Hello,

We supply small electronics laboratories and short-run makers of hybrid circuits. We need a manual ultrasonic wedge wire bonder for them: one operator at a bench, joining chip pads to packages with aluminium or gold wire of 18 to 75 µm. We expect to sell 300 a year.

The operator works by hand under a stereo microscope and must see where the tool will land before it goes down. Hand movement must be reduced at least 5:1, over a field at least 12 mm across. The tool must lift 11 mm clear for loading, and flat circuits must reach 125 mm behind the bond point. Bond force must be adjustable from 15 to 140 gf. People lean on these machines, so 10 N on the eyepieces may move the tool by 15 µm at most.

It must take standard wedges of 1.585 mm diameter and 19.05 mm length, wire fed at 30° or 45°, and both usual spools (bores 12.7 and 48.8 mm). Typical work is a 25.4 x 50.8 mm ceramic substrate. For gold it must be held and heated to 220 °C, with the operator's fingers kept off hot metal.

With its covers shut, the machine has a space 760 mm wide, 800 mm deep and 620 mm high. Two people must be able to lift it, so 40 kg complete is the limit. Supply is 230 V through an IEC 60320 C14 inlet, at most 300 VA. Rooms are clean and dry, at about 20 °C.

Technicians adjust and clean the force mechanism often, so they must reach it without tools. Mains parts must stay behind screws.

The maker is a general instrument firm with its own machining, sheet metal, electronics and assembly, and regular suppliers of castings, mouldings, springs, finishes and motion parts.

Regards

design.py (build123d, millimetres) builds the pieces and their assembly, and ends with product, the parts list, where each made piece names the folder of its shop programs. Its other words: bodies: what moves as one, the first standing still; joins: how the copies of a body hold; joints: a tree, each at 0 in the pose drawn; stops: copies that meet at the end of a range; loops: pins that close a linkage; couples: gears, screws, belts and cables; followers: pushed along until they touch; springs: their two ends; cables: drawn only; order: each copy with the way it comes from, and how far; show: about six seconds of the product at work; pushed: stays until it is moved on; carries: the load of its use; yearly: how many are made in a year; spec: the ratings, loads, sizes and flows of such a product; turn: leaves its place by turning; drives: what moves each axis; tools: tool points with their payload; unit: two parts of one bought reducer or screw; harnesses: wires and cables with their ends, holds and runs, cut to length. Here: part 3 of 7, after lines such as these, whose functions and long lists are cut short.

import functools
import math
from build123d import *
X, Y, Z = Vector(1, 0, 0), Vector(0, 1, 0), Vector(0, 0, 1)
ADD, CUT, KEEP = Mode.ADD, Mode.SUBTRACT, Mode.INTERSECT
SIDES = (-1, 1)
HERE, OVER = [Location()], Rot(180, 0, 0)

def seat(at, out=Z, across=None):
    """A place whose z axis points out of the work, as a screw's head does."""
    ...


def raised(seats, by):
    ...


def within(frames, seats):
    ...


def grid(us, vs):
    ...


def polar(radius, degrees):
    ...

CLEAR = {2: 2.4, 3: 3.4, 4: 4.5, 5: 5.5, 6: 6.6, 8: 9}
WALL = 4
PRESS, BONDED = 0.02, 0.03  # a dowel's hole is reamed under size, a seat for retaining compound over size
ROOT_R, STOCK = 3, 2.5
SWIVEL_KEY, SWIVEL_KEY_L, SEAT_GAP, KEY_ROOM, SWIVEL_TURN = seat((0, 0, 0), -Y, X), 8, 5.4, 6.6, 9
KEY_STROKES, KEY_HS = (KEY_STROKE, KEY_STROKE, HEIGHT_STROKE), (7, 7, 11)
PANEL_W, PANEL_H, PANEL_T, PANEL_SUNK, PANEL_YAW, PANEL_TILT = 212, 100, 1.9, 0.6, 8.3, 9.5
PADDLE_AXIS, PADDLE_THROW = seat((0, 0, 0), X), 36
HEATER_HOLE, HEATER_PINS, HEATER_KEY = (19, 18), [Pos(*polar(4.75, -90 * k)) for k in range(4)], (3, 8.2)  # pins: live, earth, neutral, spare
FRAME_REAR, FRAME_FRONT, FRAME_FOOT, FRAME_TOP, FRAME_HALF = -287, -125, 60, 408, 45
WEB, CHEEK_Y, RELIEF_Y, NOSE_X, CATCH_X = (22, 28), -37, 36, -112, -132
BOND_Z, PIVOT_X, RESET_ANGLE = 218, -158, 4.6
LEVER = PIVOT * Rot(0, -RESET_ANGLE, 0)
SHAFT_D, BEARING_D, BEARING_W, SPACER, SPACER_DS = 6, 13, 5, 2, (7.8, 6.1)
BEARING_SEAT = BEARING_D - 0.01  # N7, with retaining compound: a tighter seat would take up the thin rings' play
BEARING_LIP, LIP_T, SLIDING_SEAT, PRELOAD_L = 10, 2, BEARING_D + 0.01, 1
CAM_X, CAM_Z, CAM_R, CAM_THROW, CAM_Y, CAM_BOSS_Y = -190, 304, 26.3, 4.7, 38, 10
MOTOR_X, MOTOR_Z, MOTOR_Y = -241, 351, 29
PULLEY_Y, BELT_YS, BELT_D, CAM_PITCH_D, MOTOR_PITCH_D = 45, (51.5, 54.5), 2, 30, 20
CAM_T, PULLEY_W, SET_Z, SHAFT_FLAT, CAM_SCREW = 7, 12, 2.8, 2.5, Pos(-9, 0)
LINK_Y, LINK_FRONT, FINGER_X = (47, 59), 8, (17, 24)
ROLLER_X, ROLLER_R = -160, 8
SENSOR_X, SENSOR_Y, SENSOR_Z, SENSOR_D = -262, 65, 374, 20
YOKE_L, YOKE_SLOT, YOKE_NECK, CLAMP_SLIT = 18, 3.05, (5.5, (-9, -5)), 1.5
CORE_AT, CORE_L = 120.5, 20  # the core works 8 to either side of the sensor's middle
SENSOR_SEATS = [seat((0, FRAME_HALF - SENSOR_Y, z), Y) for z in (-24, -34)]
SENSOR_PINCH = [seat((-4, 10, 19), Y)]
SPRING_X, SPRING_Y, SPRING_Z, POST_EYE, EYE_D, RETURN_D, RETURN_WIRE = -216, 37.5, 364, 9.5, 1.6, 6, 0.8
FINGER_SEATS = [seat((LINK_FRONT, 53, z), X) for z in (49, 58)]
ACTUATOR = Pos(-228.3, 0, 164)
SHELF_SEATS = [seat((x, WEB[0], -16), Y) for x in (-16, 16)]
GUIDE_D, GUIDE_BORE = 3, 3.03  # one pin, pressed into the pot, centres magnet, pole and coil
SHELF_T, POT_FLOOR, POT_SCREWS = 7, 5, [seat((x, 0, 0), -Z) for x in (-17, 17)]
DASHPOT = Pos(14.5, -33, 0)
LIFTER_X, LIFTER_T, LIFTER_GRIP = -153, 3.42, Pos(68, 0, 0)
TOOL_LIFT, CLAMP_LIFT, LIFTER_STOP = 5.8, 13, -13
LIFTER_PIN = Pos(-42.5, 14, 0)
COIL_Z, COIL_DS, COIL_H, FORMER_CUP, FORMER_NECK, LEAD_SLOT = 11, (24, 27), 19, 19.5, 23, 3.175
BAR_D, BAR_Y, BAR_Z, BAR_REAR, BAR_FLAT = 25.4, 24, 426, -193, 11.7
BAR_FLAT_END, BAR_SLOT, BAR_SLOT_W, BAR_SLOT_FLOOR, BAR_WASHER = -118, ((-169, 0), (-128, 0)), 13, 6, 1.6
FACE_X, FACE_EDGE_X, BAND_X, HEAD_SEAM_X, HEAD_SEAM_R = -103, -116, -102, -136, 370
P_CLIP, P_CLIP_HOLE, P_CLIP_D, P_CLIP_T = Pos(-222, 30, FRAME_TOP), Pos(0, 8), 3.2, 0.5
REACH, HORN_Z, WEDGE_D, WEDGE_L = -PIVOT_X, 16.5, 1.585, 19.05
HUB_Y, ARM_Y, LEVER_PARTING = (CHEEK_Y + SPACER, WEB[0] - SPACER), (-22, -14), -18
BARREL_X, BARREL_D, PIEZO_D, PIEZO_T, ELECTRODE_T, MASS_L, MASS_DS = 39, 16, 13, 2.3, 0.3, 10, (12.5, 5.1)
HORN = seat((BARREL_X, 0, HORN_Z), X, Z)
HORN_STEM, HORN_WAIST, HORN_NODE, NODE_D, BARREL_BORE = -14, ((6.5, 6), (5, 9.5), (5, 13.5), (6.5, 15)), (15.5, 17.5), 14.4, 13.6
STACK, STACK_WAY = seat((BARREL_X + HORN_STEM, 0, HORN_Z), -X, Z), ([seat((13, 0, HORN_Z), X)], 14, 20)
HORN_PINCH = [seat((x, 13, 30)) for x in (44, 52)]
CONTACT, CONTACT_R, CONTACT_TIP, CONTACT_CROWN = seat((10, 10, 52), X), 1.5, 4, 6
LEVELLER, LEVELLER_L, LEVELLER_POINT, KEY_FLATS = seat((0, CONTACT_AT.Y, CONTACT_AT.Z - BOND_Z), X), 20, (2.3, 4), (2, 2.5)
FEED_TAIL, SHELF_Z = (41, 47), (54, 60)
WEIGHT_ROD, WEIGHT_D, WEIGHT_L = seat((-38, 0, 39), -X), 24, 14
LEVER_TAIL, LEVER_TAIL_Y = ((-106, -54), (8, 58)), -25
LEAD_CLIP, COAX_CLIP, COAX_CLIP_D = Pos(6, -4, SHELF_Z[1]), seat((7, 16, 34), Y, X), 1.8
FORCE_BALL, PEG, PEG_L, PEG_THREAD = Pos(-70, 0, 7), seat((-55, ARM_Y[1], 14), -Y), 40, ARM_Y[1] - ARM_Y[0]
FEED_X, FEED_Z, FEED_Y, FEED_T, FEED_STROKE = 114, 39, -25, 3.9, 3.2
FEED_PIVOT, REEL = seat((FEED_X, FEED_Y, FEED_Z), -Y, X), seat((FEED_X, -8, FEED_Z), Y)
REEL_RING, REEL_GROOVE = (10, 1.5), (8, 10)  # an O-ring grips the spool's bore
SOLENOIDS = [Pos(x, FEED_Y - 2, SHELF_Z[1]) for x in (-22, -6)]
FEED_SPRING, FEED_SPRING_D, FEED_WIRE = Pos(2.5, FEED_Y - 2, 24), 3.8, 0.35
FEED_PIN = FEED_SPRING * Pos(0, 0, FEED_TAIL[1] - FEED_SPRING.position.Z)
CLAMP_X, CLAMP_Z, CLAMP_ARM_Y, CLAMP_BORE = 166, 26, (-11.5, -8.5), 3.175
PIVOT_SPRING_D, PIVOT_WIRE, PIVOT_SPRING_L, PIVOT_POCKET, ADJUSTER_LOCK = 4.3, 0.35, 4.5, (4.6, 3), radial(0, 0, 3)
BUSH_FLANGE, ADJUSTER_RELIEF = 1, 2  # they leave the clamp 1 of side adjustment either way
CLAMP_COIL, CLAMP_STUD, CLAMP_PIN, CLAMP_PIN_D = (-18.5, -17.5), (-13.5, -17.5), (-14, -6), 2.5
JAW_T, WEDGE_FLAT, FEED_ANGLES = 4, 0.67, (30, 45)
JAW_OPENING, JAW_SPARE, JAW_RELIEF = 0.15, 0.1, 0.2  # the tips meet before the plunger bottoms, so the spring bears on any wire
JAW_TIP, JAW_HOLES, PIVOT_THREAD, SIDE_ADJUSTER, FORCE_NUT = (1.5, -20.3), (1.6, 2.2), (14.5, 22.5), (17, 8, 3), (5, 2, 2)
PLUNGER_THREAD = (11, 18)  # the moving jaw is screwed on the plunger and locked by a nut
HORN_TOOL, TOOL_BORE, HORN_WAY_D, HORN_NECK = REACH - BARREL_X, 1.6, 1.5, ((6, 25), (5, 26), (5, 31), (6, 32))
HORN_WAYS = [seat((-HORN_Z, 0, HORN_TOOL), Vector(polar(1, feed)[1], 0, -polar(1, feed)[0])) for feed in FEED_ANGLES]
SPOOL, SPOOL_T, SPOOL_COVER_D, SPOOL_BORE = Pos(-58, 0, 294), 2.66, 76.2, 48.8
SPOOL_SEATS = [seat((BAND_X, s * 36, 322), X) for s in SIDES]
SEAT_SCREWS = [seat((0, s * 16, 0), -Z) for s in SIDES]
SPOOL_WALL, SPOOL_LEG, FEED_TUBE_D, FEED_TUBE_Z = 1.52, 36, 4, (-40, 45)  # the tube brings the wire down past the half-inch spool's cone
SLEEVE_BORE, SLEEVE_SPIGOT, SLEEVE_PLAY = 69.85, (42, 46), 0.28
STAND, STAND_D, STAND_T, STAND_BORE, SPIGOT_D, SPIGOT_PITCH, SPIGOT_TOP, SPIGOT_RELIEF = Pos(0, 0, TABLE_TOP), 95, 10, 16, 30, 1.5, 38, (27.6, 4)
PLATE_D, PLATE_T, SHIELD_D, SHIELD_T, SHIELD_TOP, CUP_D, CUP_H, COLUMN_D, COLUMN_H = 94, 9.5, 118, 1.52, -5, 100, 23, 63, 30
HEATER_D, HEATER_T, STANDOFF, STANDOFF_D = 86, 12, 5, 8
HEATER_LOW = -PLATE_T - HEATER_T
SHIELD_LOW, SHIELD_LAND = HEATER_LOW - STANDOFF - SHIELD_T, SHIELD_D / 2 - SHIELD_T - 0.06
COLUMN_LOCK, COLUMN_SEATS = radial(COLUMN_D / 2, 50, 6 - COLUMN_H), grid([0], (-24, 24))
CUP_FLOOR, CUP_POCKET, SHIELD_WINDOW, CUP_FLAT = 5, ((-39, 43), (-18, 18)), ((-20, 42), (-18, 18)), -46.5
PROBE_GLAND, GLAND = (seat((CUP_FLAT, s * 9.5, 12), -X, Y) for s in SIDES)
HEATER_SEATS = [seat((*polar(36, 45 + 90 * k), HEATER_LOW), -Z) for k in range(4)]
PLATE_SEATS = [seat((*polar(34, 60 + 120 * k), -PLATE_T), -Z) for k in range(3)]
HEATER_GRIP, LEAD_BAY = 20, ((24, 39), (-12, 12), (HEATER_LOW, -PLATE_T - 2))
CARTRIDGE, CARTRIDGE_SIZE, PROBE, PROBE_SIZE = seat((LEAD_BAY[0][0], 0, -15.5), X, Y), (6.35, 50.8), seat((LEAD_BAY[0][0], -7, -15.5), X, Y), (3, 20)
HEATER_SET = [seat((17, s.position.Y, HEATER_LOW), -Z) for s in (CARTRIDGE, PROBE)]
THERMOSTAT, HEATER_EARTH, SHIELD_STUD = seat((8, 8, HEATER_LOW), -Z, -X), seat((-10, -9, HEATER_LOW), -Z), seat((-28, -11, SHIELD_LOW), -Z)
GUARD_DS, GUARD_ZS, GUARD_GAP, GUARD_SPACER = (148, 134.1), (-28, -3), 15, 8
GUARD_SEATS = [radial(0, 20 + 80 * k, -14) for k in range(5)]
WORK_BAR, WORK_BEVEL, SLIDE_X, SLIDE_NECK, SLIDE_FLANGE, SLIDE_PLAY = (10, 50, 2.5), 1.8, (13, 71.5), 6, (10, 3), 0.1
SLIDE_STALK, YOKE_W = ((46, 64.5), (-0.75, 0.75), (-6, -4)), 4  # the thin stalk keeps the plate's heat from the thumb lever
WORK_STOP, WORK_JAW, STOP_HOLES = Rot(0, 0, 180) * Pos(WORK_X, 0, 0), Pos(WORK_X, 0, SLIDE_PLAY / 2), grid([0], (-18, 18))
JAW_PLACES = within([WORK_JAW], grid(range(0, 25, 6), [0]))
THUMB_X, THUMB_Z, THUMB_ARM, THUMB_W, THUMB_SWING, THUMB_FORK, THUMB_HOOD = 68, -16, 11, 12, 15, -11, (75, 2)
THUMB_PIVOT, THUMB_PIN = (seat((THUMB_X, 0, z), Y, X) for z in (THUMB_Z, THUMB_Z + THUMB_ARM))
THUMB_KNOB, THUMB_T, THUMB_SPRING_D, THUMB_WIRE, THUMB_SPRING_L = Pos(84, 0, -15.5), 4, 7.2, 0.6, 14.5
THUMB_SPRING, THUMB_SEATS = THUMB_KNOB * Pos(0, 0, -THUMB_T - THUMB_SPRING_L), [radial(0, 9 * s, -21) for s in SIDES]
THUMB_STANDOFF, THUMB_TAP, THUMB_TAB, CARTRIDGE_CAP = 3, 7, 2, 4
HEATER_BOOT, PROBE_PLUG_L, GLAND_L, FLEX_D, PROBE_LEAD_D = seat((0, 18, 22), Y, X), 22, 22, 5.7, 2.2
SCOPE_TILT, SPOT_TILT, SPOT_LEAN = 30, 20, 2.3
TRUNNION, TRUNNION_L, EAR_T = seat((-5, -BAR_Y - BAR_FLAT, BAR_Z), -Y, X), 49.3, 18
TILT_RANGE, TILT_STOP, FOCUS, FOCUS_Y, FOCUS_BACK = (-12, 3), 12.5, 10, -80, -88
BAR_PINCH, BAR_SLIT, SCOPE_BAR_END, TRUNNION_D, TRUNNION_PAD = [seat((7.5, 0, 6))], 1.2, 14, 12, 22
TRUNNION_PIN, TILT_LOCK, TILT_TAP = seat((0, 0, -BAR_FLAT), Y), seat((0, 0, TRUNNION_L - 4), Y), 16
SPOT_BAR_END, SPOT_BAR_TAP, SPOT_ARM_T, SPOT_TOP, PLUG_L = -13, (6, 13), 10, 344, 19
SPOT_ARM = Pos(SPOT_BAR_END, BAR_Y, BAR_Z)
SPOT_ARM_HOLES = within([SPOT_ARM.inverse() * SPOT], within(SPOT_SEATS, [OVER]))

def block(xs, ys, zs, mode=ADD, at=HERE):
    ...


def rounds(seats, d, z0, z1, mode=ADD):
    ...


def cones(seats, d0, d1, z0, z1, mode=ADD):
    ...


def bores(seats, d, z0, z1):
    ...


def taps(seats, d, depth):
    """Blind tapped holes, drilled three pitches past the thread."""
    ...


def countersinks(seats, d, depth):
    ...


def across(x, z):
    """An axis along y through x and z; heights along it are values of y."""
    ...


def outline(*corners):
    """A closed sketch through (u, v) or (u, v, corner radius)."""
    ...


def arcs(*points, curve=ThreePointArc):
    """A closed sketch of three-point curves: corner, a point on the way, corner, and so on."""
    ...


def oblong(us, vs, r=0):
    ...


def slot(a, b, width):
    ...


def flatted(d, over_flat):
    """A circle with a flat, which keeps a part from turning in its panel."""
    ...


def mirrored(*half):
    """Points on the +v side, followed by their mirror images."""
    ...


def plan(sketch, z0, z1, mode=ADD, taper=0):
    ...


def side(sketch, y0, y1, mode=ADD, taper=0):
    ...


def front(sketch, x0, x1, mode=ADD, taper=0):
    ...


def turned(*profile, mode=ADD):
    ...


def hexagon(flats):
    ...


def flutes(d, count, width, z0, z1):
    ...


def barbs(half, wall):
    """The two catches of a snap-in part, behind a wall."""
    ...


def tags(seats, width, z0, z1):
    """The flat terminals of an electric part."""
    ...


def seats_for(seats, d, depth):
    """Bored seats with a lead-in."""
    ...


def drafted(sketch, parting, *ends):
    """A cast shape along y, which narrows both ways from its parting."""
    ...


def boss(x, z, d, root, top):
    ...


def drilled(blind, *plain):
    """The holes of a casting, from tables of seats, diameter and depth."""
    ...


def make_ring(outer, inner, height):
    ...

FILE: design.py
def make_pulley(pitch_d):
    with BuildPart() as pulley:
        rounds(HERE, pitch_d + 1, 0, PULLEY_W)
        chamfer(pulley.edges().filter_by(GeomType.CIRCLE), 0.3)
        for y in BELT_YS:
            r, z = pitch_d / 2, y - PULLEY_Y
            revolve(Plane.XZ * slot((r, z), (r + 3, z), BELT_D), Axis.Z, mode=CUT)
        bores(HERE, SHAFT_D, 0, PULLEY_W)
        bores([seat((0, 0, SET_Z), -Y)], 3, 0, pitch_d)
        if pitch_d == CAM_PITCH_D:
            countersinks(raised([CAM_SCREW], PULLEY_W), 3, PULLEY_W)
    return pulley.part


def make_belt():
    span, big, small = math.hypot(CAM_X - MOTOR_X, CAM_Z - MOTOR_Z), CAM_PITCH_D / 2, MOTOR_PITCH_D / 2
    leave = math.degrees(math.acos((big - small) / span))
    a, b = polar(big, leave), polar(small, leave)
    path = arcs(a, (-big, 0), (a[0], -a[1]), None, (span + b[0], -b[1]), (span + small, 0), (span + b[0], b[1]), None).face().outer_wire()
    with BuildPart() as belt:
        with BuildSketch(Plane(path @ 0, z_dir=path % 0)):
            Circle(BELT_D / 2)
        sweep(path=path)
    return belt.part


def make_height_link():
    roller, top = across(ROLLER_X - PIVOT_X, CAM_Z - BOND_Z), SENSOR_Z - BOND_Z
    with BuildPart() as link:
        side(outline((-9, 0), (LINK_FRONT, 0), (LINK_FRONT, 95, 50), (6, top + 6, 5), (-6, top + 6, 5), (-9, 95, 50)), *LINK_Y)
        rounds(across(0, 0), 22, *LINK_Y)
        fillet(link.edges().filter_by(Axis.Y).filter_by_position(Axis.Z, 4, 10), 6)
        side(oblong((-6, 5), (16, 42), 3), LINK_Y[1] - 4, LINK_Y[1], CUT)
        side(oblong((-6, 5), (16, 78), 3), LINK_Y[1] - 2.5, LINK_Y[1], CUT)
        rounds(roller, 8, CAM_Y + 6, LINK_Y[0])
        bores(roller, 5, CAM_Y, LINK_Y[1])
        seats_for([seat((0, y, 0), Y * s) for y, s in zip(LINK_Y, SIDES)], BEARING_SEAT, LINK_Y[1] - LINK_Y[0])
        bores(across(0, top) + across(0, SPRING_Z - BOND_Z), 3 - PRESS, *LINK_Y)
        taps(FINGER_SEATS, 3, 10)
    return link.part


def make_link_finger():
    step, back = FINGER_X
    with BuildPart() as finger:
        plan(outline((LINK_FRONT, LINK_Y[0]), (step, LINK_Y[0]), (step, 5), (back, 5), (back, LINK_Y[1]), (LINK_FRONT, LINK_Y[1])), 45, 62)
        bores(FINGER_SEATS, CLEAR[3], 0, back - LINK_FRONT)
        bores([LEVELLER], 3, *FINGER_X)
    return finger.part


def make_threaded_pin(length, *point):
    """An M3 pin with two flats for a key, from the half section of its point."""
    width, depth = KEY_FLATS
    with BuildPart() as pin:
        turned((0, 0), *point, (1.5, length - 0.3), (1.2, length), (0, length))
        block((-2, 2), (width / 2, 2), (length - depth, length), CUT, [Rot(0, 0, a) for a in (0, 180)])
    return pin.part


def make_levelling_screw():  # its flat point is one side of the touchdown contact
    d, length = LEVELLER_POINT
    return make_threaded_pin(LEVELLER_L, (d / 2, 0), (d / 2, length - 0.35), (1.5, length))


def make_lever_peg():  # it is screwed in, with locking compound, once the lever hangs in the frame
    return make_threaded_pin(PEG_L, (1.1, 0), (1.5, 0.4))


def make_spring_post():
    with BuildPart() as post:
        turned((0, -6), (1.2, -6), (1.505, -5.6), (1.505, 0), (2.4, 0), (2.4, 2), (1.5, 3), (1.5, 11.5, 0.5), (0, 11.5))
        bores([seat((0, 0, POST_EYE), X)], EYE_D, -2, 2)
    return post.part


def make_return_spring():
    loop = (RETURN_D - RETURN_WIRE) / 2
    with BuildPart() as spring:
        with Locations(*across(0, loop), *across(0, RETURN_L - loop)):
            Torus(loop, RETURN_WIRE / 2)
        add(Pos(0, 0, 1.3 * loop) * make_ring(RETURN_D, RETURN_D - 2 * RETURN_WIRE, RETURN_L - 2.6 * loop))
        rounds(HERE, 2 * RETURN_D, 0, RETURN_L, KEEP)
    return spring.part


def make_sensor_yoke():
    neck, (cap, body) = YOKE_NECK
    with BuildPart() as yoke:
        turned((0, -17), (3.4, -17), (3.9, -16.5), (3.9, cap), (neck / 2, cap), (neck / 2, body), (3.9, body), (3.9, 8), (2.5, 9), (2.5, YOKE_L), (0, YOKE_L))
        side(slot((-1, 0), (1, 0), YOKE_SLOT), -5, 5, CUT)
        taps([Pos(0, 0, YOKE_L)], 3, 8)
    return yoke.part


def make_sensor_rod():
    start, end = YOKE_L - 6, CORE_AT + 5
    with BuildPart() as rod:
        turned((0, start), (1.1, start), (1.5, start + 0.4), (1.5, CORE_AT), (0.75, CORE_AT), (0.75, CORE_AT + 1.3), (1, CORE_AT + 1.3), (1, end - 0.3), (0.7, end), (0, end))
    return rod.part


def make_sensor_clamp():
    foot = FRAME_HALF - SENSOR_Y
    with BuildPart() as clamp:
        front(outline((foot, -40), (foot + 8, -40), (foot + 8, -14, 3.5), (14, -14, 12), (14, 10, 6), (10, 13, 3.5), (10, 26), (-10, 26), (-10, 14, 3.5), (foot, 10)), -16, 7)
        bores([seat((0, 0, 0), X)], SENSOR_D, -17, 8)
        block((-17, 8), (-CLAMP_SLIT / 2, CLAMP_SLIT / 2), (0, 27), CUT)
        bores(SENSOR_SEATS, CLEAR[4], 0, 9)
        bores(SENSOR_PINCH, CLEAR[4], -10, 0)
        bores(SENSOR_PINCH, 4, -21, -10)
    return clamp.part


def make_lifter(tool):
    lift = TOOL_LIFT if tool else CLAMP_LIFT
    handle = ((8, -19, 3), (8, -3.5, 3), (72, -3.5, 2), (72, 3.5, 2), (10, 3.5, 10), (5, 7, 5))
    rear = ((-68, 7, 8), (-68, -40), (-74, -46), (-74, -52.5, 1), (-56, -52.5, 1), (-58, -3, 6)) if tool else ((-20, 7, 5), (-40, 20, 4), (-48, 17, 3), (-46, 9, 3), (-22, -3, 5))
    with BuildPart() as lifter:
        plan(outline(*handle, *rear, (-8, -3, 3), (-8, -19, 3)), 0, LIFTER_T)
        bores(HERE, 5, 0, LIFTER_T)
        plan(slot(polar(-LIFTER_STOP, -90.9), polar(-LIFTER_STOP, -89.1 - lift), 3.4), 0, LIFTER_T, CUT)
        bores([LIFTER_GRIP] if tool else [LIFTER_GRIP, LIFTER_PIN], 3 - PRESS, 0, LIFTER_T)
    return lifter.part


def make_lifter_grip():
    with BuildPart() as grip:
        turned((0, -3.2), (1.2, -3.2), (1.505, -2.8), (1.505, 0), (3, 0), (3, 12, 1), (0, 12))
    return grip.part


# Force actuator
def make_actuator_shelf():
    with BuildPart() as shelf:
        front(outline((-44, 0), (WEB[0], 0), (WEB[0], -23), (WEB[0] - 9, -23), (WEB[0] - 9, -SHELF_T), (-44, -SHELF_T)), -25, 25)
        countersinks(raised(POT_SCREWS, SHELF_T), 3, SHELF_T)
        bores([DASHPOT], 5, -SHELF_T, 0)
        bores(SHELF_SEATS, 4, -9, 0)
    return shelf.part


def make_magnet_pot():
    with BuildPart() as pot:
        turned((0, 0), (20.2, 0), (20.5, 0.3), (20.5, 29.7), (20.2, 30), (14, 30), (14, POT_FLOOR + 1), (10.4, POT_FLOOR + 1), (10.4, POT_FLOOR), (0, POT_FLOOR))
        bores(HERE, GUIDE_D - PRESS, 0, POT_FLOOR)
        taps(POT_SCREWS, 3, 7)
    return pot.part


def make_pole_piece():
    with BuildPart() as pole:
        rounds(HERE, 21, 0, 15)
        chamfer(pole.edges().filter_by(GeomType.CIRCLE), 0.3)
        bores(HERE, GUIDE_BORE, 0, 15)
    return pole.part


def make_coil_former():
    top, (core, rim) = round((LEVER * FORCE_BALL).position.Z - 2 - ACTUATOR.position.Z - COIL_Z, 2), (d / 2 for d in COIL_DS)
    with BuildPart() as former:
        turned((11, -1), (rim, -1), (rim, 0), (core, 0), (core, COIL_H), (rim, COIL_H), (rim, FORMER_NECK), (4, FORMER_NECK), (4, top - 3), (12, top - 3), (12, top), (0, top), (0, top - 2), (GUIDE_BORE / 2, top - 2),
               (GUIDE_BORE / 2, FORMER_CUP), (11, FORMER_CUP))
        block((-rim, -core), (-LEAD_SLOT / 2, LEAD_SLOT / 2), (COIL_H, FORMER_NECK), CUT)
    return former.part


# Bond lever
LEVER_BOSSES = ((0, 0, 21, HUB_Y), (FEED_X, FEED_Z, 12, (FEED_Y, REEL.position.Y)), (CLAMP_X, CLAMP_Z, 10.5, ARM_Y))
LEVER_ROOTS = (((-2, 21), (7, 54)), ((40, 19), (12, 20), (2, 23), (-30, 24), (-70, 16), (FEED_X, 33)))
HUB_SEATS, HORN_SLIT, POST_LAND = [seat((0, y, 0), Y * s) for y, s in zip(HUB_Y, SIDES)], 1, 6
LEVER_THREADS = ((raised(HORN_PINCH, HORN_Z - 30), 3, 13), ([WEIGHT_ROD], 5, 9), ([FEED_PIVOT], 4, 18), (raised([PEG], PEG_THREAD), 3, PEG_THREAD + 1))
HUB_BORES = ((SLIDING_SEAT, BEARING_W + PRELOAD_L), (BEARING_SEAT, HUB_Y[1] - HUB_Y[0]))  # a wave spring behind the left outer ring preloads both bearings

LEVER_CLIP_SEATS = within([LEAD_CLIP, COAX_CLIP], [P_CLIP_HOLE])
LEVER_TAPS = ((LEVER_CLIP_SEATS, 3, 6),)
LEVER_FITS = ((raised([HORN], 18), BARREL_D, 21), ([CONTACT, seat((CLAMP_X, ARM_Y[1], CLAMP_Z), Y)], 6, 10))


def lever_casting(pads):
    (back, neck), (low, high) = LEVER_TAIL
    arm = outline((back, low, 2), (-20, 8, 10), (-8, 0, 2), (8, 0, 2), (16, 8, 5), (55, 8, 2), (66, 25, 8), (150, 27, 5), (160, 25, 2), (160, 20, 3), (172, 20, 4), (172, 32, 6), (152, 37, 20), (60, 35, 20), (10, 36, 20),
                  (-38, 30, 2), (-46, 20, 3), (neck, 20, 3), (neck, high, 3), (back, high, 3))
    with BuildPart(mode=Mode.PRIVATE) as casting:
        drafted(arm, LEVER_PARTING, *ARM_Y)
        for x, z, d, (left, right) in LEVER_BOSSES:
            for y in (left - pads, right + pads):
                boss(x, z, d, LEVER_PARTING, y)
        drafted(oblong((39.5, 56.5), (4.5, 32.5), 2), LEVER_PARTING, ARM_Y[0], 18)
        for lug, *ends in ((oblong((2, 12), (0, SHELF_Z[1] + STOCK), 2), ARM_Y[0], 16), (oblong((-30, 12), (SHELF_Z[0], SHELF_Z[1] + STOCK), 2), HUB_Y[0], ARM_Y[1]), (oblong((-2, 7), (0, 31), 2), -32),
                           (oblong((-40, -30), (16, 46), 2), ARM_Y[0], 7), (oblong((-78, -62), (4.5, 16), 2), ARM_Y[0], 8)):
            drafted(lug, LEVER_PARTING, *ends)
        side(oblong((back + 3, neck - 3), (low + 12, high - 3), 4), ARM_Y[0], LEVER_TAIL_Y, taper=30)
        fillet(casting.edges(Select.LAST).group_by(Axis.Y)[-1], 2.2)
        for y, roots in zip(ARM_Y, LEVER_ROOTS):
            for x, z in roots:
                fillet(casting.edges().sort_by_distance((x, y, z))[0], 2)
    return casting.part


def make_bond_lever():
    with BuildPart() as lever:
        add(lever_casting(0))
        split(bisect_by=Plane.XY.offset(SHELF_Z[1]), keep=Keep.BOTTOM)
        block((-12, 12), (-30, 15), (-5, 0), CUT, [FORCE_BALL])
        for hub, sizes in zip(HUB_SEATS, HUB_BORES):
            seats_for([hub], *sizes)
        for land, s in zip((WEIGHT_ROD, CONTACT), SIDES):
            block((0, 4 * s), (-50, 20), (-POST_LAND, 10), CUT, [Pos(land.position)])
        drilled(LEVER_TAPS, LEVER_THREADS, LEVER_FITS, (STACK_WAY,))
        bores(HORN_PINCH, CLEAR[3], HORN_Z - 30, 0)
        bores(HORN_PINCH, 6.5, 0, 3)
        bores([FEED_SPRING], 4.2, 0, SHELF_Z[1])
        bores([FORCE_BALL], 4.1, 0, 2)
        bores(SOLENOIDS, 8, -7, 0)
        block((BARREL_X, 57), (0, 19), (HORN_Z - HORN_SLIT / 2, HORN_Z + HORN_SLIT / 2), CUT)
    return lever.part


def make_counterweight():
    with BuildPart() as weight:
        rounds(HERE, WEIGHT_D, 0, WEIGHT_L)
        chamfer(weight.edges().filter_by(GeomType.CIRCLE), 0.5)
        bores(HERE, 5, 0, WEIGHT_L)
    return weight.part


def make_contact_bush():
    with BuildPart() as bush:
        turned((1.5, -8), (2.7, -8), (3.025, -7.5), (3.025, 0), (3.9, 0), (3.9, 1), (1.5, 1))
    return bush.part


def make_contact_pin():
    centre = Vector(0, CONTACT_TIP - CONTACT_CROWN)
    rim, halfway = (tuple(centre + polar(CONTACT_CROWN, 90 - a))[:2] for a in (14, 7))
    with BuildPart() as pin:
        turned((0, -12), (1.2, -12), (CONTACT_R + 0.03, -11.5), (CONTACT_R + 0.03, 1), (2.3, 1), (2.3, 2), (0, 2))
        revolve(Plane.XZ * arcs((0, 2), None, (rim[0], 2), None, rim, halfway, (0, CONTACT_TIP), None), Axis.Z)
    return pin.part


def make_horn():
    tip, (back, face) = HORN_TOOL + 3, HORN_NODE
    with BuildPart() as horn:
        turned((0, HORN_STEM), (PIEZO_D / 2, HORN_STEM), *HORN_WAIST, (PIEZO_D / 2, back), (NODE_D / 2, back), (NODE_D / 2, face), (6, face), *HORN_NECK, (6, 38), (4.5, 39), (1.9, tip), (0, tip))
        taps([seat((0, 0, HORN_STEM), -Z)], 5, 11)
        bores([seat((0, 0, HORN_TOOL), X)], TOOL_BORE, -4, 4)  # bond horn, for a tool of 1/16 inch
        bores(HERE, 2, HORN_TOOL, tip)
        bores(HORN_WAYS, HORN_WAY_D, 10, 50)
    return horn.part


def make_horn_barrel():  # it touches the horn at the node only
    (back, face), seat_r = HORN_NODE, NODE_D / 2 + 0.01
    with BuildPart() as barrel:
        turned((BARREL_BORE / 2, 1), (BARREL_D / 2 - 0.4, 1), (BARREL_D / 2, 1.4), (BARREL_D / 2, face), (seat_r, face), (seat_r, back), (BARREL_BORE / 2, back))
    return barrel.part


def make_electrode():
    with BuildPart() as electrode:
        rounds(HERE, PIEZO_D, 0, ELECTRODE_T)
        plan(oblong((5, 7.8), (-1.5, 1.5), 0.5), 0, ELECTRODE_T)
        bores(HERE, 6, 0, ELECTRODE_T)
    return electrode.part


def make_wedge():
    with BuildPart() as wedge:
        turned((0, 0), (0.12, 0), (WEDGE_D / 2, 3.8), (WEDGE_D / 2, WEDGE_L), (0, WEDGE_L))  # bond tool, 1/16 x 3/4 inch
        block((WEDGE_FLAT, 1), (-1, 1), (0, WEDGE_L), CUT)
    return wedge.part


def make_feed_lever():
    low, high = (z - FEED_Z for z in FEED_TAIL)
    u, v = CLAMP_X + CLAMP_PIN[0] - FEED_X, CLAMP_Z + CLAMP_PIN[1] - FEED_Z
    with BuildPart() as lever:
        plan(outline((-154, low), (-40, low, 20), (-8, -5, 10), (24, -4, 8), (u - 5, v + 6), (u - 5, v - 3.5, 2), (u + 4, v - 3.5, 2), (u + 3, -3, 10), (22, 5, 20), (-40, high, 20), (-154, high)), 0.05, 0.05 + FEED_T)
        bores(HERE, 5, 0, 5)
        plan(slot((u - 1.5, v), (u + 1, v), CLAMP_PIN_D + 0.05), 0, 5, CUT)
        bores([FEED_PIVOT.inverse() * FEED_PIN], 2, -7, 0)
    return lever.part


def make_clamp_arm():
    with BuildPart() as arm:
        side(outline((1, 6.5, 4), (7, -1, 4), (-18, -23.5, 3.5), (-24, -17.5, 3.5), (-17, -2.5, 3)), *CLAMP_ARM_Y)
        bores(across(0, 0), CLAMP_BORE, *CLAMP_ARM_Y)
        bores(across(*CLAMP_COIL), 3.1, *CLAMP_ARM_Y)
        bores(across(*CLAMP_PIN), CLAMP_PIN_D - PRESS, *CLAMP_ARM_Y)
    return arm.part


def make_clamp_pivot():
    (start, end), tight, free = PIVOT_THREAD, CLAMP_BORE / 2 + 0.015, CLAMP_BORE / 2 - 0.015
    with BuildPart() as pivot:
        turned((0, -1.5), (3.1, -1.5), (3.1, 0), (tight, 0), (tight, 2.5), (free, 3), (free, start - 0.7), (1.5, start - 0.2), (1.5, end - 0.3), (1.2, end), (0, end))
    return pivot.part


def make_clamp_bush():
    with BuildPart() as bush:
        turned((CLAMP_BORE / 2, -9), (2.7, -9), (3.02, -8.5), (3.02, 0), (4.5, 0), (4.5, BUSH_FLANGE), (CLAMP_BORE / 2, BUSH_FLANGE))
        bores(HERE, PIVOT_POCKET[0], BUSH_FLANGE - PIVOT_POCKET[1], BUSH_FLANGE)
    return bush.part


def make_knurled_nut(d, height, thread):
    with BuildPart() as nut:
        rounds(HERE, d, 0, height)
        chamfer(nut.edges().filter_by(GeomType.CIRCLE), height / 16)
        bores(HERE, thread, 0, height)
    return nut.part


def make_side_adjuster():
    with BuildPart() as adjuster:
        add(make_knurled_nut(*SIDE_ADJUSTER))
        bores(raised(HERE, SIDE_ADJUSTER[1]), CLEAR[3], -ADJUSTER_RELIEF, 0)
        bores([ADJUSTER_LOCK], 2, 0, SIDE_ADJUSTER[0])
    return adjuster.part


def make_jaw(moving, stock=0):
    (s, thick), (tip, root) = (1, JAW_T) if moving else (-1, -CLAMP_ARM_Y[1]), JAW_TIP
    with BuildPart() as jaw:
        side(outline((-21.5, -14.8), (-11, -14.8), (-11, -20), (-12, -23.7), (-14, -23.7), (-17, root, 2), (-21.5, root)), -s * stock, s * thick)
        block((-22, -10), (s * tip, s * thick), (-24, root), CUT)
        if moving:
            block((-22, -10), (-1, JAW_RELIEF), (root, -14), CUT)
        for hole, d in zip((CLAMP_COIL, CLAMP_STUD), JAW_HOLES if moving else (3, 2)):
            bores(across(*hole), d, -thick, thick)
    return jaw.part


def make_spool_cone():
    root, (low, high) = REEL_RING[0] / 2, REEL_GROOVE
    with BuildPart() as cone:
        turned((2.1, 0), (8, 0), (8, 1.5), (6.3, 1.5), (6.3, low), (root, low), (root, high), (6.3, high), (6.3, 17), (5, 20), (2.1, 20))  # takes a half-inch spool, bore 12.7
    return cone.part


# Two-inch spool holder
def make_spool_bracket():
    back, t = BAND_X - SPOOL.position.X, SPOOL_T
    with BuildPart() as bracket:
        side(outline((back, SPOOL_LEG), (back, -t, 2 * t), (39, -t), (39, 0), (back + t, 0, t), (back + t, SPOOL_LEG)), -44, 44)
        plan(arcs((back, -44), None, (back + 14, -44), None, (0, -38.5), (38.5, 0), (0, 38.5), None, (back + 14, 44), None, (back, 44), None), -t, SPOOL_LEG, KEEP)
        front(oblong((-44, 44), (-20, SPOOL_LEG), 5), back, 40, KEEP)
        bores(within([SPOOL.inverse()], SPOOL_SEATS), CLEAR[4], 0, t)
        bores(SEAT_SCREWS, CLEAR[3], 0, t)
        bores(HERE, 6, -t, 0)
    return bracket.part


def make_spool_seat():
    rim, hub = SLEEVE_BORE / 2 - SLEEVE_PLAY, SPOOL_BORE / 2 - 0.1  # the hub takes a two-inch spool
    with BuildPart() as base:
        turned((0, 0), (rim - 0.3, 0), (rim, 0.3), (rim, 4), (rim - 1, 5), (hub, 5), (hub, 14), (hub - 1, 15), (0, 15))
        bores(HERE, FEED_TUBE_D + 0.1, 0, 15)
        taps(SEAT_SCREWS, 3, 7)
    return base.part


def make_spool_cap():
    with BuildPart() as cap:
        turned((21, -5), (SPOOL_BORE / 2 - 0.6, -5), (SPOOL_BORE / 2 - 0.1, -4.5), (SPOOL_BORE / 2 - 0.1, 0), (31, 0, 1.5), (31, 5, 3), (21, 5))
    return cap.part


def make_spool_sleeve():  # cover and sleeve lift in turn over the feed tube, under the bars, and leave the spool free
    (shoulder, top), r, spigot = SLEEVE_SPIGOT, SPOOL_COVER_D / 2, SPOOL_COVER_D / 2 - SPOOL_WALL - SLEEVE_PLAY
    with BuildPart() as sleeve:
        turned((SLEEVE_BORE / 2, 0), (r - 0.3, 0), (r, 0.3), (r, shoulder), (spigot, shoulder), (spigot, top - 0.4), (spigot - 0.4, top), (SLEEVE_BORE / 2, top))
    return sleeve.part


def spool_cover_section(inset):
    r, knee = SPOOL_COVER_D / 2 - inset, 4 - inset
    return (0, SLEEVE_SPIGOT[0]), (r, SLEEVE_SPIGOT[0]), (r, 67 - 0.39 * inset, knee), (8 - 0.44 * inset, 100 - inset, 12 - inset), (0, 100 - inset)


def make_spool_cover():
    with BuildPart() as cover:
        turned(*spool_cover_section(0))
        turned(*spool_cover_section(SPOOL_WALL), mode=CUT)
    return cover.part


# Heated workholder
CUP_SEATS, CUP_WELL, CUP_SUNK = [seat((s.position.X, s.position.Y, 0), -Z) for s in HEATER_SEATS], 9.5, STANDOFF + SHIELD_T + CUP_H - HEATER_GRIP
HEATER_WELLS = ((CARTRIDGE, 6.4, CARTRIDGE_SIZE[1]), (PROBE, 3.1, PROBE_SIZE[1]))
GUARD_SINK, SHIELD_NOTCH, THUMB_SLOT, THUMB_CHEEK, THUMB_STOP = 7.5, ((-4, 4), (-PLATE_T - 1, 0)), YOKE_W + 2, 73.1, -21
THUMB_POCKET, PLATE_TAP = oblong((THUMB_X - 9, THUMB_HOOD[0] - 2), (-THUMB_SLOT / 2, THUMB_SLOT / 2), 1.8), 5.5
THUMB_BACK = SHIELD_D / 2 + THUMB_STANDOFF + 0.08
THUMB_TAPS = within(raised(THUMB_SEATS, THUMB_BACK), [OVER])
SLIDE_WAYS = ((SLIDE_FLANGE[0] + SLIDE_PLAY, SLIDE_FLANGE[1] + SLIDE_PLAY - PLATE_T), (SLIDE_NECK + SLIDE_PLAY, 0))
SLIDE_YOKE, THUMB_WAY = ([THUMB_X + s * YOKE_SLOT / 2 for s in SIDES], -3), [s * (THUMB_W / 2 + SLIDE_PLAY) for s in SIDES]


def make_stand():
    rim, (relief, width) = STAND_D / 2, SPIGOT_RELIEF
    with BuildPart() as stand:
        turned((STAND_BORE / 2, 1), (37, 1), (38, 0), (rim - 1, 0), (rim, 1), (rim, STAND_T - 1), (rim - 1, STAND_T), (relief / 2, STAND_T), (relief / 2, STAND_T + width), (SPIGOT_D / 2, STAND_T + width),
               (SPIGOT_D / 2, SPIGOT_TOP - 1), (SPIGOT_D / 2 - 1, SPIGOT_TOP), (STAND_BORE / 2, SPIGOT_TOP))  # the threaded spigot sets the height of the work
    return stand.part


def make_column(bore=SPIGOT_D):
    with BuildPart() as column:
        rounds(HERE, COLUMN_D, -COLUMN_H, 0)
        chamfer(column.edges().filter_by(GeomType.CIRCLE), 0.5)
        bores(HERE, bore, -COLUMN_H, 0)
        bores([COLUMN_LOCK], 5, -COLUMN_D / 2, 0)
        taps(COLUMN_SEATS, 4, 9)
    return column.part


def make_cup():
    with BuildPart() as cup:
        rounds(HERE, CUP_D, 0, CUP_H)
        chamfer(cup.edges().filter_by(GeomType.CIRCLE), 1)
        plan(oblong(*CUP_POCKET, 7), CUP_FLOOR, CUP_H, CUT)
        bores(COLUMN_SEATS, CLEAR[4], 0, CUP_FLOOR)
        bores(COLUMN_SEATS, 8, CUP_FLOOR, CUP_H)
        bores(CUP_SEATS, CLEAR[4], -CUP_H, 0)
        bores(CUP_SEATS, CUP_WELL, -CUP_SUNK, 0)
        split(bisect_by=Plane.YZ.offset(CUP_FLAT))
        bores([PROBE_GLAND, GLAND], 12, -10, 0)
    return cup.part


def shield_section(inset):
    return (0, SHIELD_LOW + inset), (SHIELD_D / 2 - inset, SHIELD_LOW + inset, 4 - inset), (SHIELD_D / 2 - inset, SHIELD_TOP), (0, SHIELD_TOP)


def make_heat_shield():
    with BuildPart() as shield:
        turned(*shield_section(0))
        turned(*shield_section(SHIELD_T), mode=CUT)
        plan(oblong(*SHIELD_WINDOW, 7), SHIELD_LOW, HEATER_LOW, CUT)
        block((PLATE_D / 2, SHIELD_D), *SHIELD_NOTCH, CUT)
        bores(HEATER_SEATS, CLEAR[4], STANDOFF, STANDOFF + SHIELD_T)
        bores([SHIELD_STUD], 3, -SHIELD_T, 0)
        bores(GUARD_SEATS + THUMB_SEATS, CLEAR[3], PLATE_D / 2, SHIELD_D)
    return shield.part


def make_guard_ring():
    with BuildPart() as guard:
        rounds(HERE, GUARD_DS[0], *GUARD_ZS)
        chamfer(guard.edges().filter_by(GeomType.CIRCLE), 1.5)
        bores(HERE, GUARD_DS[1], *GUARD_ZS)
        block((0, GUARD_DS[0]), (-GUARD_GAP, GUARD_GAP), GUARD_ZS, CUT)
        bores(GUARD_SEATS, CLEAR[3], 0, GUARD_DS[0])
        cones(raised(GUARD_SEATS, GUARD_DS[0] / 2), 0, GUARD_SINK + 2, -GUARD_SINK / 2, 1, CUT)
    return guard.part


def make_heater_block():
    with BuildPart() as heater:
        rounds(HERE, HEATER_D, HEATER_LOW, -PLATE_T)
        plan(oblong(*LEAD_BAY[:2], 4), *LEAD_BAY[2], CUT)
        for place, d, depth in HEATER_WELLS:
            bores([place], d, -depth, HEATER_D / 2)
        bores([*HEATER_SEATS, THERMOSTAT, HEATER_EARTH], 4, -HEATER_T, 0)
        bores(HEATER_SET, 3, HEATER_LOW - CARTRIDGE.position.Z, 0)
        bores(PLATE_SEATS, CLEAR[3], 0, HEATER_T)
    return heater.part


def make_hot_plate(stock=0):
    with BuildPart() as plate:
        rounds(HERE, PLATE_D, -PLATE_T, stock)
        chamfer(plate.edges().group_by(Axis.Z)[-1], 0.5 + stock)
        for width, top in SLIDE_WAYS:
            plan(slot((SLIDE_X[0] - 1, 0), (PLATE_D, 0), width), -PLATE_T, top or stock, CUT)
        taps(PLATE_SEATS, 3, PLATE_TAP)
        taps(within([WORK_STOP], STOP_HOLES), 3, 5)
    return plate.part


def make_work_bar(holes):
    width, length, height = WORK_BAR
    with BuildPart() as bar:
        block((-width / 2, width / 2), (-length / 2, length / 2), (0, height))
        chamfer(bar.edges().filter_by(Axis.Y).group_by(Axis.Z)[-1].sort_by(Axis.X)[0], WORK_BEVEL)
        countersinks(raised(holes, height), 3, height)
    return bar.part


def make_work_slide():
    (root, yoke), (_, half), (low, high) = SLIDE_STALK
    with BuildPart() as slide:
        plan(outline(*mirrored((SLIDE_X[0], SLIDE_NECK / 2), (root, SLIDE_NECK / 2), (root, half, 1.2), (yoke, half, 1.2), (yoke, YOKE_W / 2), (SLIDE_X[1], YOKE_W / 2))), -PLATE_T, WORK_JAW.position.Z)
        block((SLIDE_X[0], HEATER_D / 2), (-SLIDE_FLANGE[0] / 2, SLIDE_FLANGE[0] / 2), (-PLATE_T, SLIDE_FLANGE[1] - PLATE_T))
        fillet(slide.edges().filter_by(Axis.Z).filter_by_position(Axis.X, HEATER_D / 2, HEATER_D / 2).filter_by_position(Axis.Y, -SLIDE_NECK / 2, SLIDE_NECK / 2), 1.8)
        for zs in ((-PLATE_T, low), (high, 1)):
            block((root, yoke), (-SLIDE_NECK, SLIDE_NECK), zs, CUT)
        block(SLIDE_YOKE[0], (-SLIDE_NECK, SLIDE_NECK), (-PLATE_T, SLIDE_YOKE[1]), CUT)
        taps(JAW_PLACES, 3, 5)
    return slide.part


def make_thumb_lever():  # a bell crank that draws the slide back; its hood keeps the thumb off the slide's hot end
    (x, _, top), low, (nose, crest) = THUMB_KNOB.position, THUMB_KNOB.position.Z - THUMB_T, THUMB_HOOD
    with BuildPart() as lever:
        side(outline((THUMB_X - 4, low, 3), (x + 5, low, 1), (x + 5, top, 1), (nose, top, 3.5), (nose, crest, 1), (THUMB_X - 4, crest, 3.5)), -THUMB_W / 2, THUMB_W / 2)
        plan(THUMB_POCKET, THUMB_FORK, crest, CUT)
        bores([THUMB_PIVOT], 3.1, -THUMB_W, THUMB_W)
        bores([THUMB_PIN], 3 - PRESS, -THUMB_W, THUMB_W)
        bores([THUMB_KNOB], CLEAR[3], -THUMB_T, 0)
    return lever.part


def make_thumb_bracket():  # it fills the guard ring's gap and sheds its heat into the ring; its slot stops the lever
    (x, _, floor), half = THUMB_SPRING.position, GUARD_GAP - SLIDE_PLAY / 2
    with BuildPart() as bracket:
        plan(outline(*mirrored((PLATE_D / 2, half), (THUMB_CHEEK, half), (x + 6, 6, 4))), floor - THUMB_TAB, floor + 1.5)
        block((PLATE_D / 2, THUMB_CHEEK), (-half, half), (floor, THUMB_Z + 4))
        bores(HERE, 2 * THUMB_BACK, floor - THUMB_TAB, 0)
        block((0, x), THUMB_WAY, (THUMB_STOP, 0), CUT)
        bores([THUMB_PIVOT], 3 - PRESS, -half, half)
        bores([THUMB_SPRING], THUMB_SPRING_D + 0.3, 0, 2)
        bores([THUMB_SPRING], CLEAR[3], -THUMB_TAB, 0)
        taps(THUMB_TAPS, 3, THUMB_TAP)
    return bracket.part


def make_thumb_knob():  # a narrow stem keeps the lever's heat from it
    with BuildPart() as knob:
        turned((0, 0), (3.2, 0), (3.2, 3.5, 0.5), (7.9, 3.5), (7.9, 10.5, 2.5), (0, 10.5))
        taps([OVER], 3, 6.8)
    return knob.part


# Optics mounts
def make_bar(scope):
    s, end = (-1, SCOPE_BAR_END) if scope else (1, SPOT_BAR_END)
    with BuildPart() as bar:
        rounds([seat((0, 0, 0), X)], BAR_D, BAR_REAR, end)
        chamfer(bar.edges().filter_by(GeomType.CIRCLE), 0.8)
        block((BAR_REAR, BAR_FLAT_END), (-s * BAR_FLAT, -s * BAR_D), (-10, 10), CUT)
        side(slot(*BAR_SLOT, CLEAR[6]), -BAR_D, BAR_D, CUT)
        side(slot(*BAR_SLOT, BAR_SLOT_W), s * BAR_SLOT_FLOOR, s * BAR_D, CUT)
        if scope:
            x = TRUNNION.position.X
            block((x - TRUNNION_PAD / 2, x + TRUNNION_PAD / 2), (-BAR_D, -BAR_FLAT), (-10, 10), CUT)
            bores(across(x, 0), TRUNNION_D, -BAR_D, BAR_D)
            bores([Pos(x, 0)], 4, -BAR_D, BAR_D)  # for the trunnion's pin
            block((x, end), (-BAR_D, BAR_D), (-BAR_SLIT / 2, BAR_SLIT / 2), CUT)
            bores(BAR_PINCH, 7.6, 0, 10)
            bores(BAR_PINCH, CLEAR[4], -6, 0)
            bores(BAR_PINCH, 4, -20, -6)
        else:
            taps([seat((end, 0, 0), X)], *SPOT_BAR_TAP)
    return bar.part


def make_trunnion():
    journal = TRUNNION_D / 2 - 0.015
    with BuildPart() as trunnion:
        turned((0, -23), (journal - 0.6, -23), (journal, -22.4), (journal, 0), (9.5, 0), (9.5, TRUNNION_L - 8, 1), (16, TRUNNION_L - 8, 0.5), (16, TRUNNION_L, 0.5), (0, TRUNNION_L))
        taps([Pos(0, 0, TRUNNION_L)], 8, TILT_TAP)
        bores([TRUNNION_PIN], 4 - PRESS, -TRUNNION_D, TRUNNION_D)
        bores([TILT_LOCK], 4, 0, 16)
        bores([Pos(0, -TILT_STOP, TRUNNION_L)], 3 - PRESS, -8, 0)
    return trunnion.part


def make_spot_arm():
    pad = SPOT_ARM.inverse() * Pos(0, 0, BOND_Z) * Rot(-SPOT_TILT, 0, 0)
    corners = [tuple((pad * Pos(0, y, h)).position)[1:] for y, h in ((-15.5, 198), (-15.5, 252), (-20.5, 252), (-20.5, 227))]
    with BuildPart() as arm:
        front(outline((-12.7, -12.7, 12), corners[0], corners[1], corners[2], (*corners[3], 4), (-12.7, 12.7, 12)), 0, SPOT_ARM_T)
        countersinks([seat((SPOT_ARM_T, 0, 0), X)], 6, SPOT_ARM_T)
        bores(SPOT_ARM_HOLES, CLEAR[3], -6, 0)
    return arm.part


# Standard parts
def make_screw(name):
    standard, size = name.split()
    d, length = (float(n) for n in size[1:].split("x"))
    tip = ((0, -length), (0.38 * d, -length), (d / 2, 0.12 * d - length))
    head = {2: 3.8, 3: 5.5, 4: 7, 5: 8.5, 6: 10, 8: 13}[d] / 2
    dome = 7 if d == 8 else 0.95 * d
    profile, key = {"ISO4762": (((d / 2, 0), (head, 0), (head, 0.9 * d), (head - 0.09 * d, d), (0, d)), {2: 1.5, 3: 2.5, 4: 3, 5: 4, 6: 5, 8: 6}),
                    "ISO7380": (((d / 2, 0), (dome, 0), (dome, 0.08 * d), (0.78 * dome, 0.4 * d, 0.7 * d), (0.4 * d, 0.55 * d), (0, 0.55 * d)), {3: 2, 4: 2.5, 5: 3, 8: 5}),
                    "ISO10642": (((d / 2, -0.62 * d), (1.12 * d, 0), (0, 0)), {3: 2, 5: 3, 6: 4}),
                    "ISO4026": (((d / 2, 0), (0, 0)), {2: 0.9, 3: 1.5, 4: 2, 5: 2.5}), "ROD": (((d / 2, 0), (0, 0)), {})}[standard]
    with BuildPart() as screw:
        turned(*tip, *profile)
        if key:
            plan(hexagon(key[d]), profile[-1][1] - 0.4 * d, profile[-1][1], CUT)
    return screw.part


def make_nut(d, flats, height):
    with BuildPart() as nut:
        plan(hexagon(flats), 0, height)
        bores(HERE, d, 0, height)
    return nut.part


def make_round(*profile):
    """A bought part that is plain and round, from its half section."""
    with BuildPart() as part:
        turned(*profile)
    return part.part


def make_dowel(d, length):
    return make_round((0, 0), (0.4 * d, 0), (d / 2, d / 10), (d / 2, length - d / 10), (0.4 * d, length), (0, length))


def make_ball(d):
    with BuildPart() as ball:
        Sphere(d / 2)
    return ball.part


def make_o_ring(bore, cord):
    with BuildPart() as ring:
        Torus((bore + cord) / 2, cord / 2)
    return ring.part


def make_disc_spring(outer, inner, t, height):
    return make_round((inner / 2, height - t), (outer / 2, 0), (outer / 2, t), (inner / 2, height))


def make_toothed_washer(d):
    with BuildPart() as washer:
        add(make_ring(2 * d, d + 0.3, d / 5))
        with PolarLocations(d, 8):
            Box(0.45 * d, 0.3 * d, 2, mode=CUT)
    return washer.part


def make_shoulder_screw():
    with BuildPart() as screw:
        turned((0, -4.5), (2, -4.5), (2, 0), (2.48, 0), (2.48, 4), (4.5, 4), (4.5, 7, 0.4), (0, 7))
        plan(hexagon(2.5), 5, 7, CUT)
    return screw.part


def make_dog_screw():
    with BuildPart() as screw:
        turned((0, -SWIVEL_KEY_L), (1, -SWIVEL_KEY_L), (1, 1.5 - SWIVEL_KEY_L), (1.5, 1.5 - SWIVEL_KEY_L), (1.5, 0), (0, 0))
        plan(hexagon(1.5), -2, 0, CUT)
    return screw.part


def make_key_switch(stroke, pins):
    with BuildPart() as case:
        block((-3.5, 3.5), (-3.5, 3.5), (0, 4 + stroke))
        bores(HERE, 5.1, 2, 3 + stroke)
        bores(HERE, 3.56, 3 + stroke, 4 + stroke)
        block((3.5, 6), (-0.4, 0.4), (0.8, 1.2), at=grid([0], pins))
    return case.part


def make_key_plunger(k):
    low, top = 2 + KEY_STROKES[k], KEY_HS[k]
    return make_round((0, low), (2.5, low), (2.5, low + 1), (1.75, low + 1), (1.75, top), (0, top))


def make_clamp_plunger():
    with BuildPart() as plunger:
        rounds(HERE, JAW_HOLES[0], -10, PLUNGER_THREAD[1])
        block((-1, 1), (-0.15, 0.15), (PLUNGER_THREAD[1] - 0.6, PLUNGER_THREAD[1]), CUT)
    return plunger.part


def make_potentiometer():
    with BuildPart() as pot:
        turned((0, -20), (11, -20), (11, -PANEL_T), (5, -PANEL_T), (5, 5), (3.2, 5), (3.2, -6), (0, -6))
        block((-0.2, 0.2), (-1, 1), (-25, -20), at=[Pos(u, 0) for u in (-5, 0, 5)])
    return pot.part


def make_dial_knob():
    with BuildPart() as knob:
        turned((3.175, 6.5), (6.5, 6.5), (6.5, 21), (0, 21), (0, 16), (3.175, 16))
        flutes(13, 12, 1.4, 8, 21)
    return knob.part


def make_dial_skirt():
    with BuildPart() as skirt:
        turned((8.5, 0.6), (14, 0.6), (14, 2), (10, 2), (8, 6.5), (3.2, 6.5), (3.2, 5.5), (6, 5.5), (8.5, 2.6))
        block((11, 14), (-0.2, 0.2), (1.7, 2), CUT, [Rot(0, 0, 30 * k - 60) for k in range(11)])
    return skirt.part


def make_paddle_switch():
    with BuildPart() as switch:
        block((-5.95, 5.95), (-7.45, 7.45), (-15, 0))
        barbs(7.45, PANEL_T)
        block((-7.5, 7.5), (-9.5, 9.5), (0, 2))
        bores([PADDLE_AXIS], 11.06, -4.05, 4.05)
        block((-1, 1), (-0.4, 0.4), (-20, -15), at=[Pos(0, v) for v in (-4.7, 0, 4.7)])
    return switch.part


def make_paddle():
    with BuildPart() as paddle:
        rounds([PADDLE_AXIS], 11, -4, 4)
        front(outline((-3, 0), (3, 0), (1.5, 13, 0.8), (-1.5, 13, 0.8)), -4, 4)
    return paddle.part


def make_rocker_switch():
    with BuildPart() as switch:
        block((-9.5, 9.5), (-6.35, 6.35), (-11, 0))
        block((-10.5, 10.5), (-7.5, 7.5), (0, 2))
        side(outline((-8.3, 2), (8.3, 2), (8.3, 5.1), (0, 3.1), (-8.3, 3.1)), -5, 5)
        block((-0.4, 0.4), (-2.4, 2.4), (-17.1, -11), at=[Pos(s * 3.5, 0) for s in SIDES])
    return switch.part


def make_controller():
    with BuildPart() as controller:
        block((-35.45, 35.45), (-14.45, 14.45), (-62, 0))
        barbs(14.45, PANEL_T)
        plan(oblong((-38, 38), (-17, 17), 2), 0, 6)
        block((-20, 22), (-9, 9), (5, 6), CUT)
        block((-3.5, 3.5), (-3.5, 3.5), (6, 6.6), at=[Pos(-29, 6), Pos(-29, -6), Pos(30, -6)])
        block((-21, 21), (-12, -2), (-70, -62))
        bores(grid([5 * k - 17.5 for k in range(8)], [-7]), 3, -70, -64)
    return controller.part


def make_box(width, depth, height):
    with BuildPart() as box:
        block((-width / 2, width / 2), (-depth / 2, depth / 2), (0, height))
    return box.part


def make_thermocouple_socket():
    with BuildPart() as socket:
        block((-7.95, 7.95), (-7.95, 7.95), (-8, 0))
        barbs(7.95, WALL)
        block((-9.5, 9.5), (-9.5, 9.5), (0, 3))
        block((-0.5, 0.5), (-1.6, 1.6), (-4, 3), CUT, [Pos(s * 4, 0) for s in SIDES])
        tags(grid((-4, 4), [0]), 2.8, -13, -8)
    return socket.part

def make_jack(d, height, wall=WALL):
    with BuildPart() as socket:
        barbs(d / 2 - 0.03, wall)
        turned((0, -wall - 4), (d / 2 - 0.03, -wall - 4), (d / 2 - 0.03, 0), (d / 2 + 2, 0), (d / 2 + 2, 3), (d / 2, 3), (d / 2, height), (0, height))
        bores(HERE, 2.5, -4, height)
        tags(grid((-d / 4, d / 4), [0]), 2, -wall - 8, -wall - 4)
    return socket.part


def make_heater_socket():
    (d, _), (width, floor) = HEATER_HOLE, HEATER_KEY
    with BuildPart() as socket:
        plan(flatted(*HEATER_HOLE), -WALL - 4, 0)
        plan(oblong((-12, 12), (-12, 12), 3), 0, 3)
        rounds(HERE, d, 3, 9)
        block((-width / 2 - 0.1, width / 2 + 0.1), (floor - 0.1, d), (3, 9), CUT)
        bores(HEATER_PINS, d / 8, -4, 9)
        tags(HEATER_PINS, 2, -WALL - 8, -WALL - 4)
    return socket.part


def make_heater_plug():  # angled, so that its cable clears the table
    (d, _), (width, floor) = HEATER_HOLE, HEATER_KEY
    with BuildPart() as plug:
        turned((9.5, 3.5), (11.5, 3.5), (11.5, 15), (9, 15), (9, 30, 4), (0, 30), (0, 9), (9.5, 9))
        flutes(23, 12, 2, 5, 15)
        rounds(HEATER_PINS, d / 8, 5, 9)  # the key enters first, then the earth pin, then the others
        rounds(HEATER_PINS[1:2], d / 8, 4, 5)
        block((-width / 2, width / 2), (floor, d / 2 + 0.5), (3.5, 9))
        cones([HEATER_BOOT], 9, 6, -12, 0)
    return plug.part


def make_thermocouple_plug():
    with BuildPart() as plug:
        side(outline((-8, 3), (8, 3), (8, 17, 2), (4, PROBE_PLUG_L, 1), (-4, PROBE_PLUG_L, 1), (-8, 17, 2)), -4, 4)
        block((-0.52, 0.52), (-1.6, 1.6), (-4, 3), at=grid((-4, 4), [0]))
    return plug.part


def make_gland(cable_d):
    with BuildPart() as gland:
        turned((0, -8), (6, -8), (6, 5.5), (8.3, 5.5), (8.3, 16, 3), (6, GLAND_L), (0, GLAND_L))
        plan(hexagon(15), 0, 3.5)
        bores(HERE, 7, -8, 12)
        bores(HERE, cable_d, 12, GLAND_L)
    return gland.part
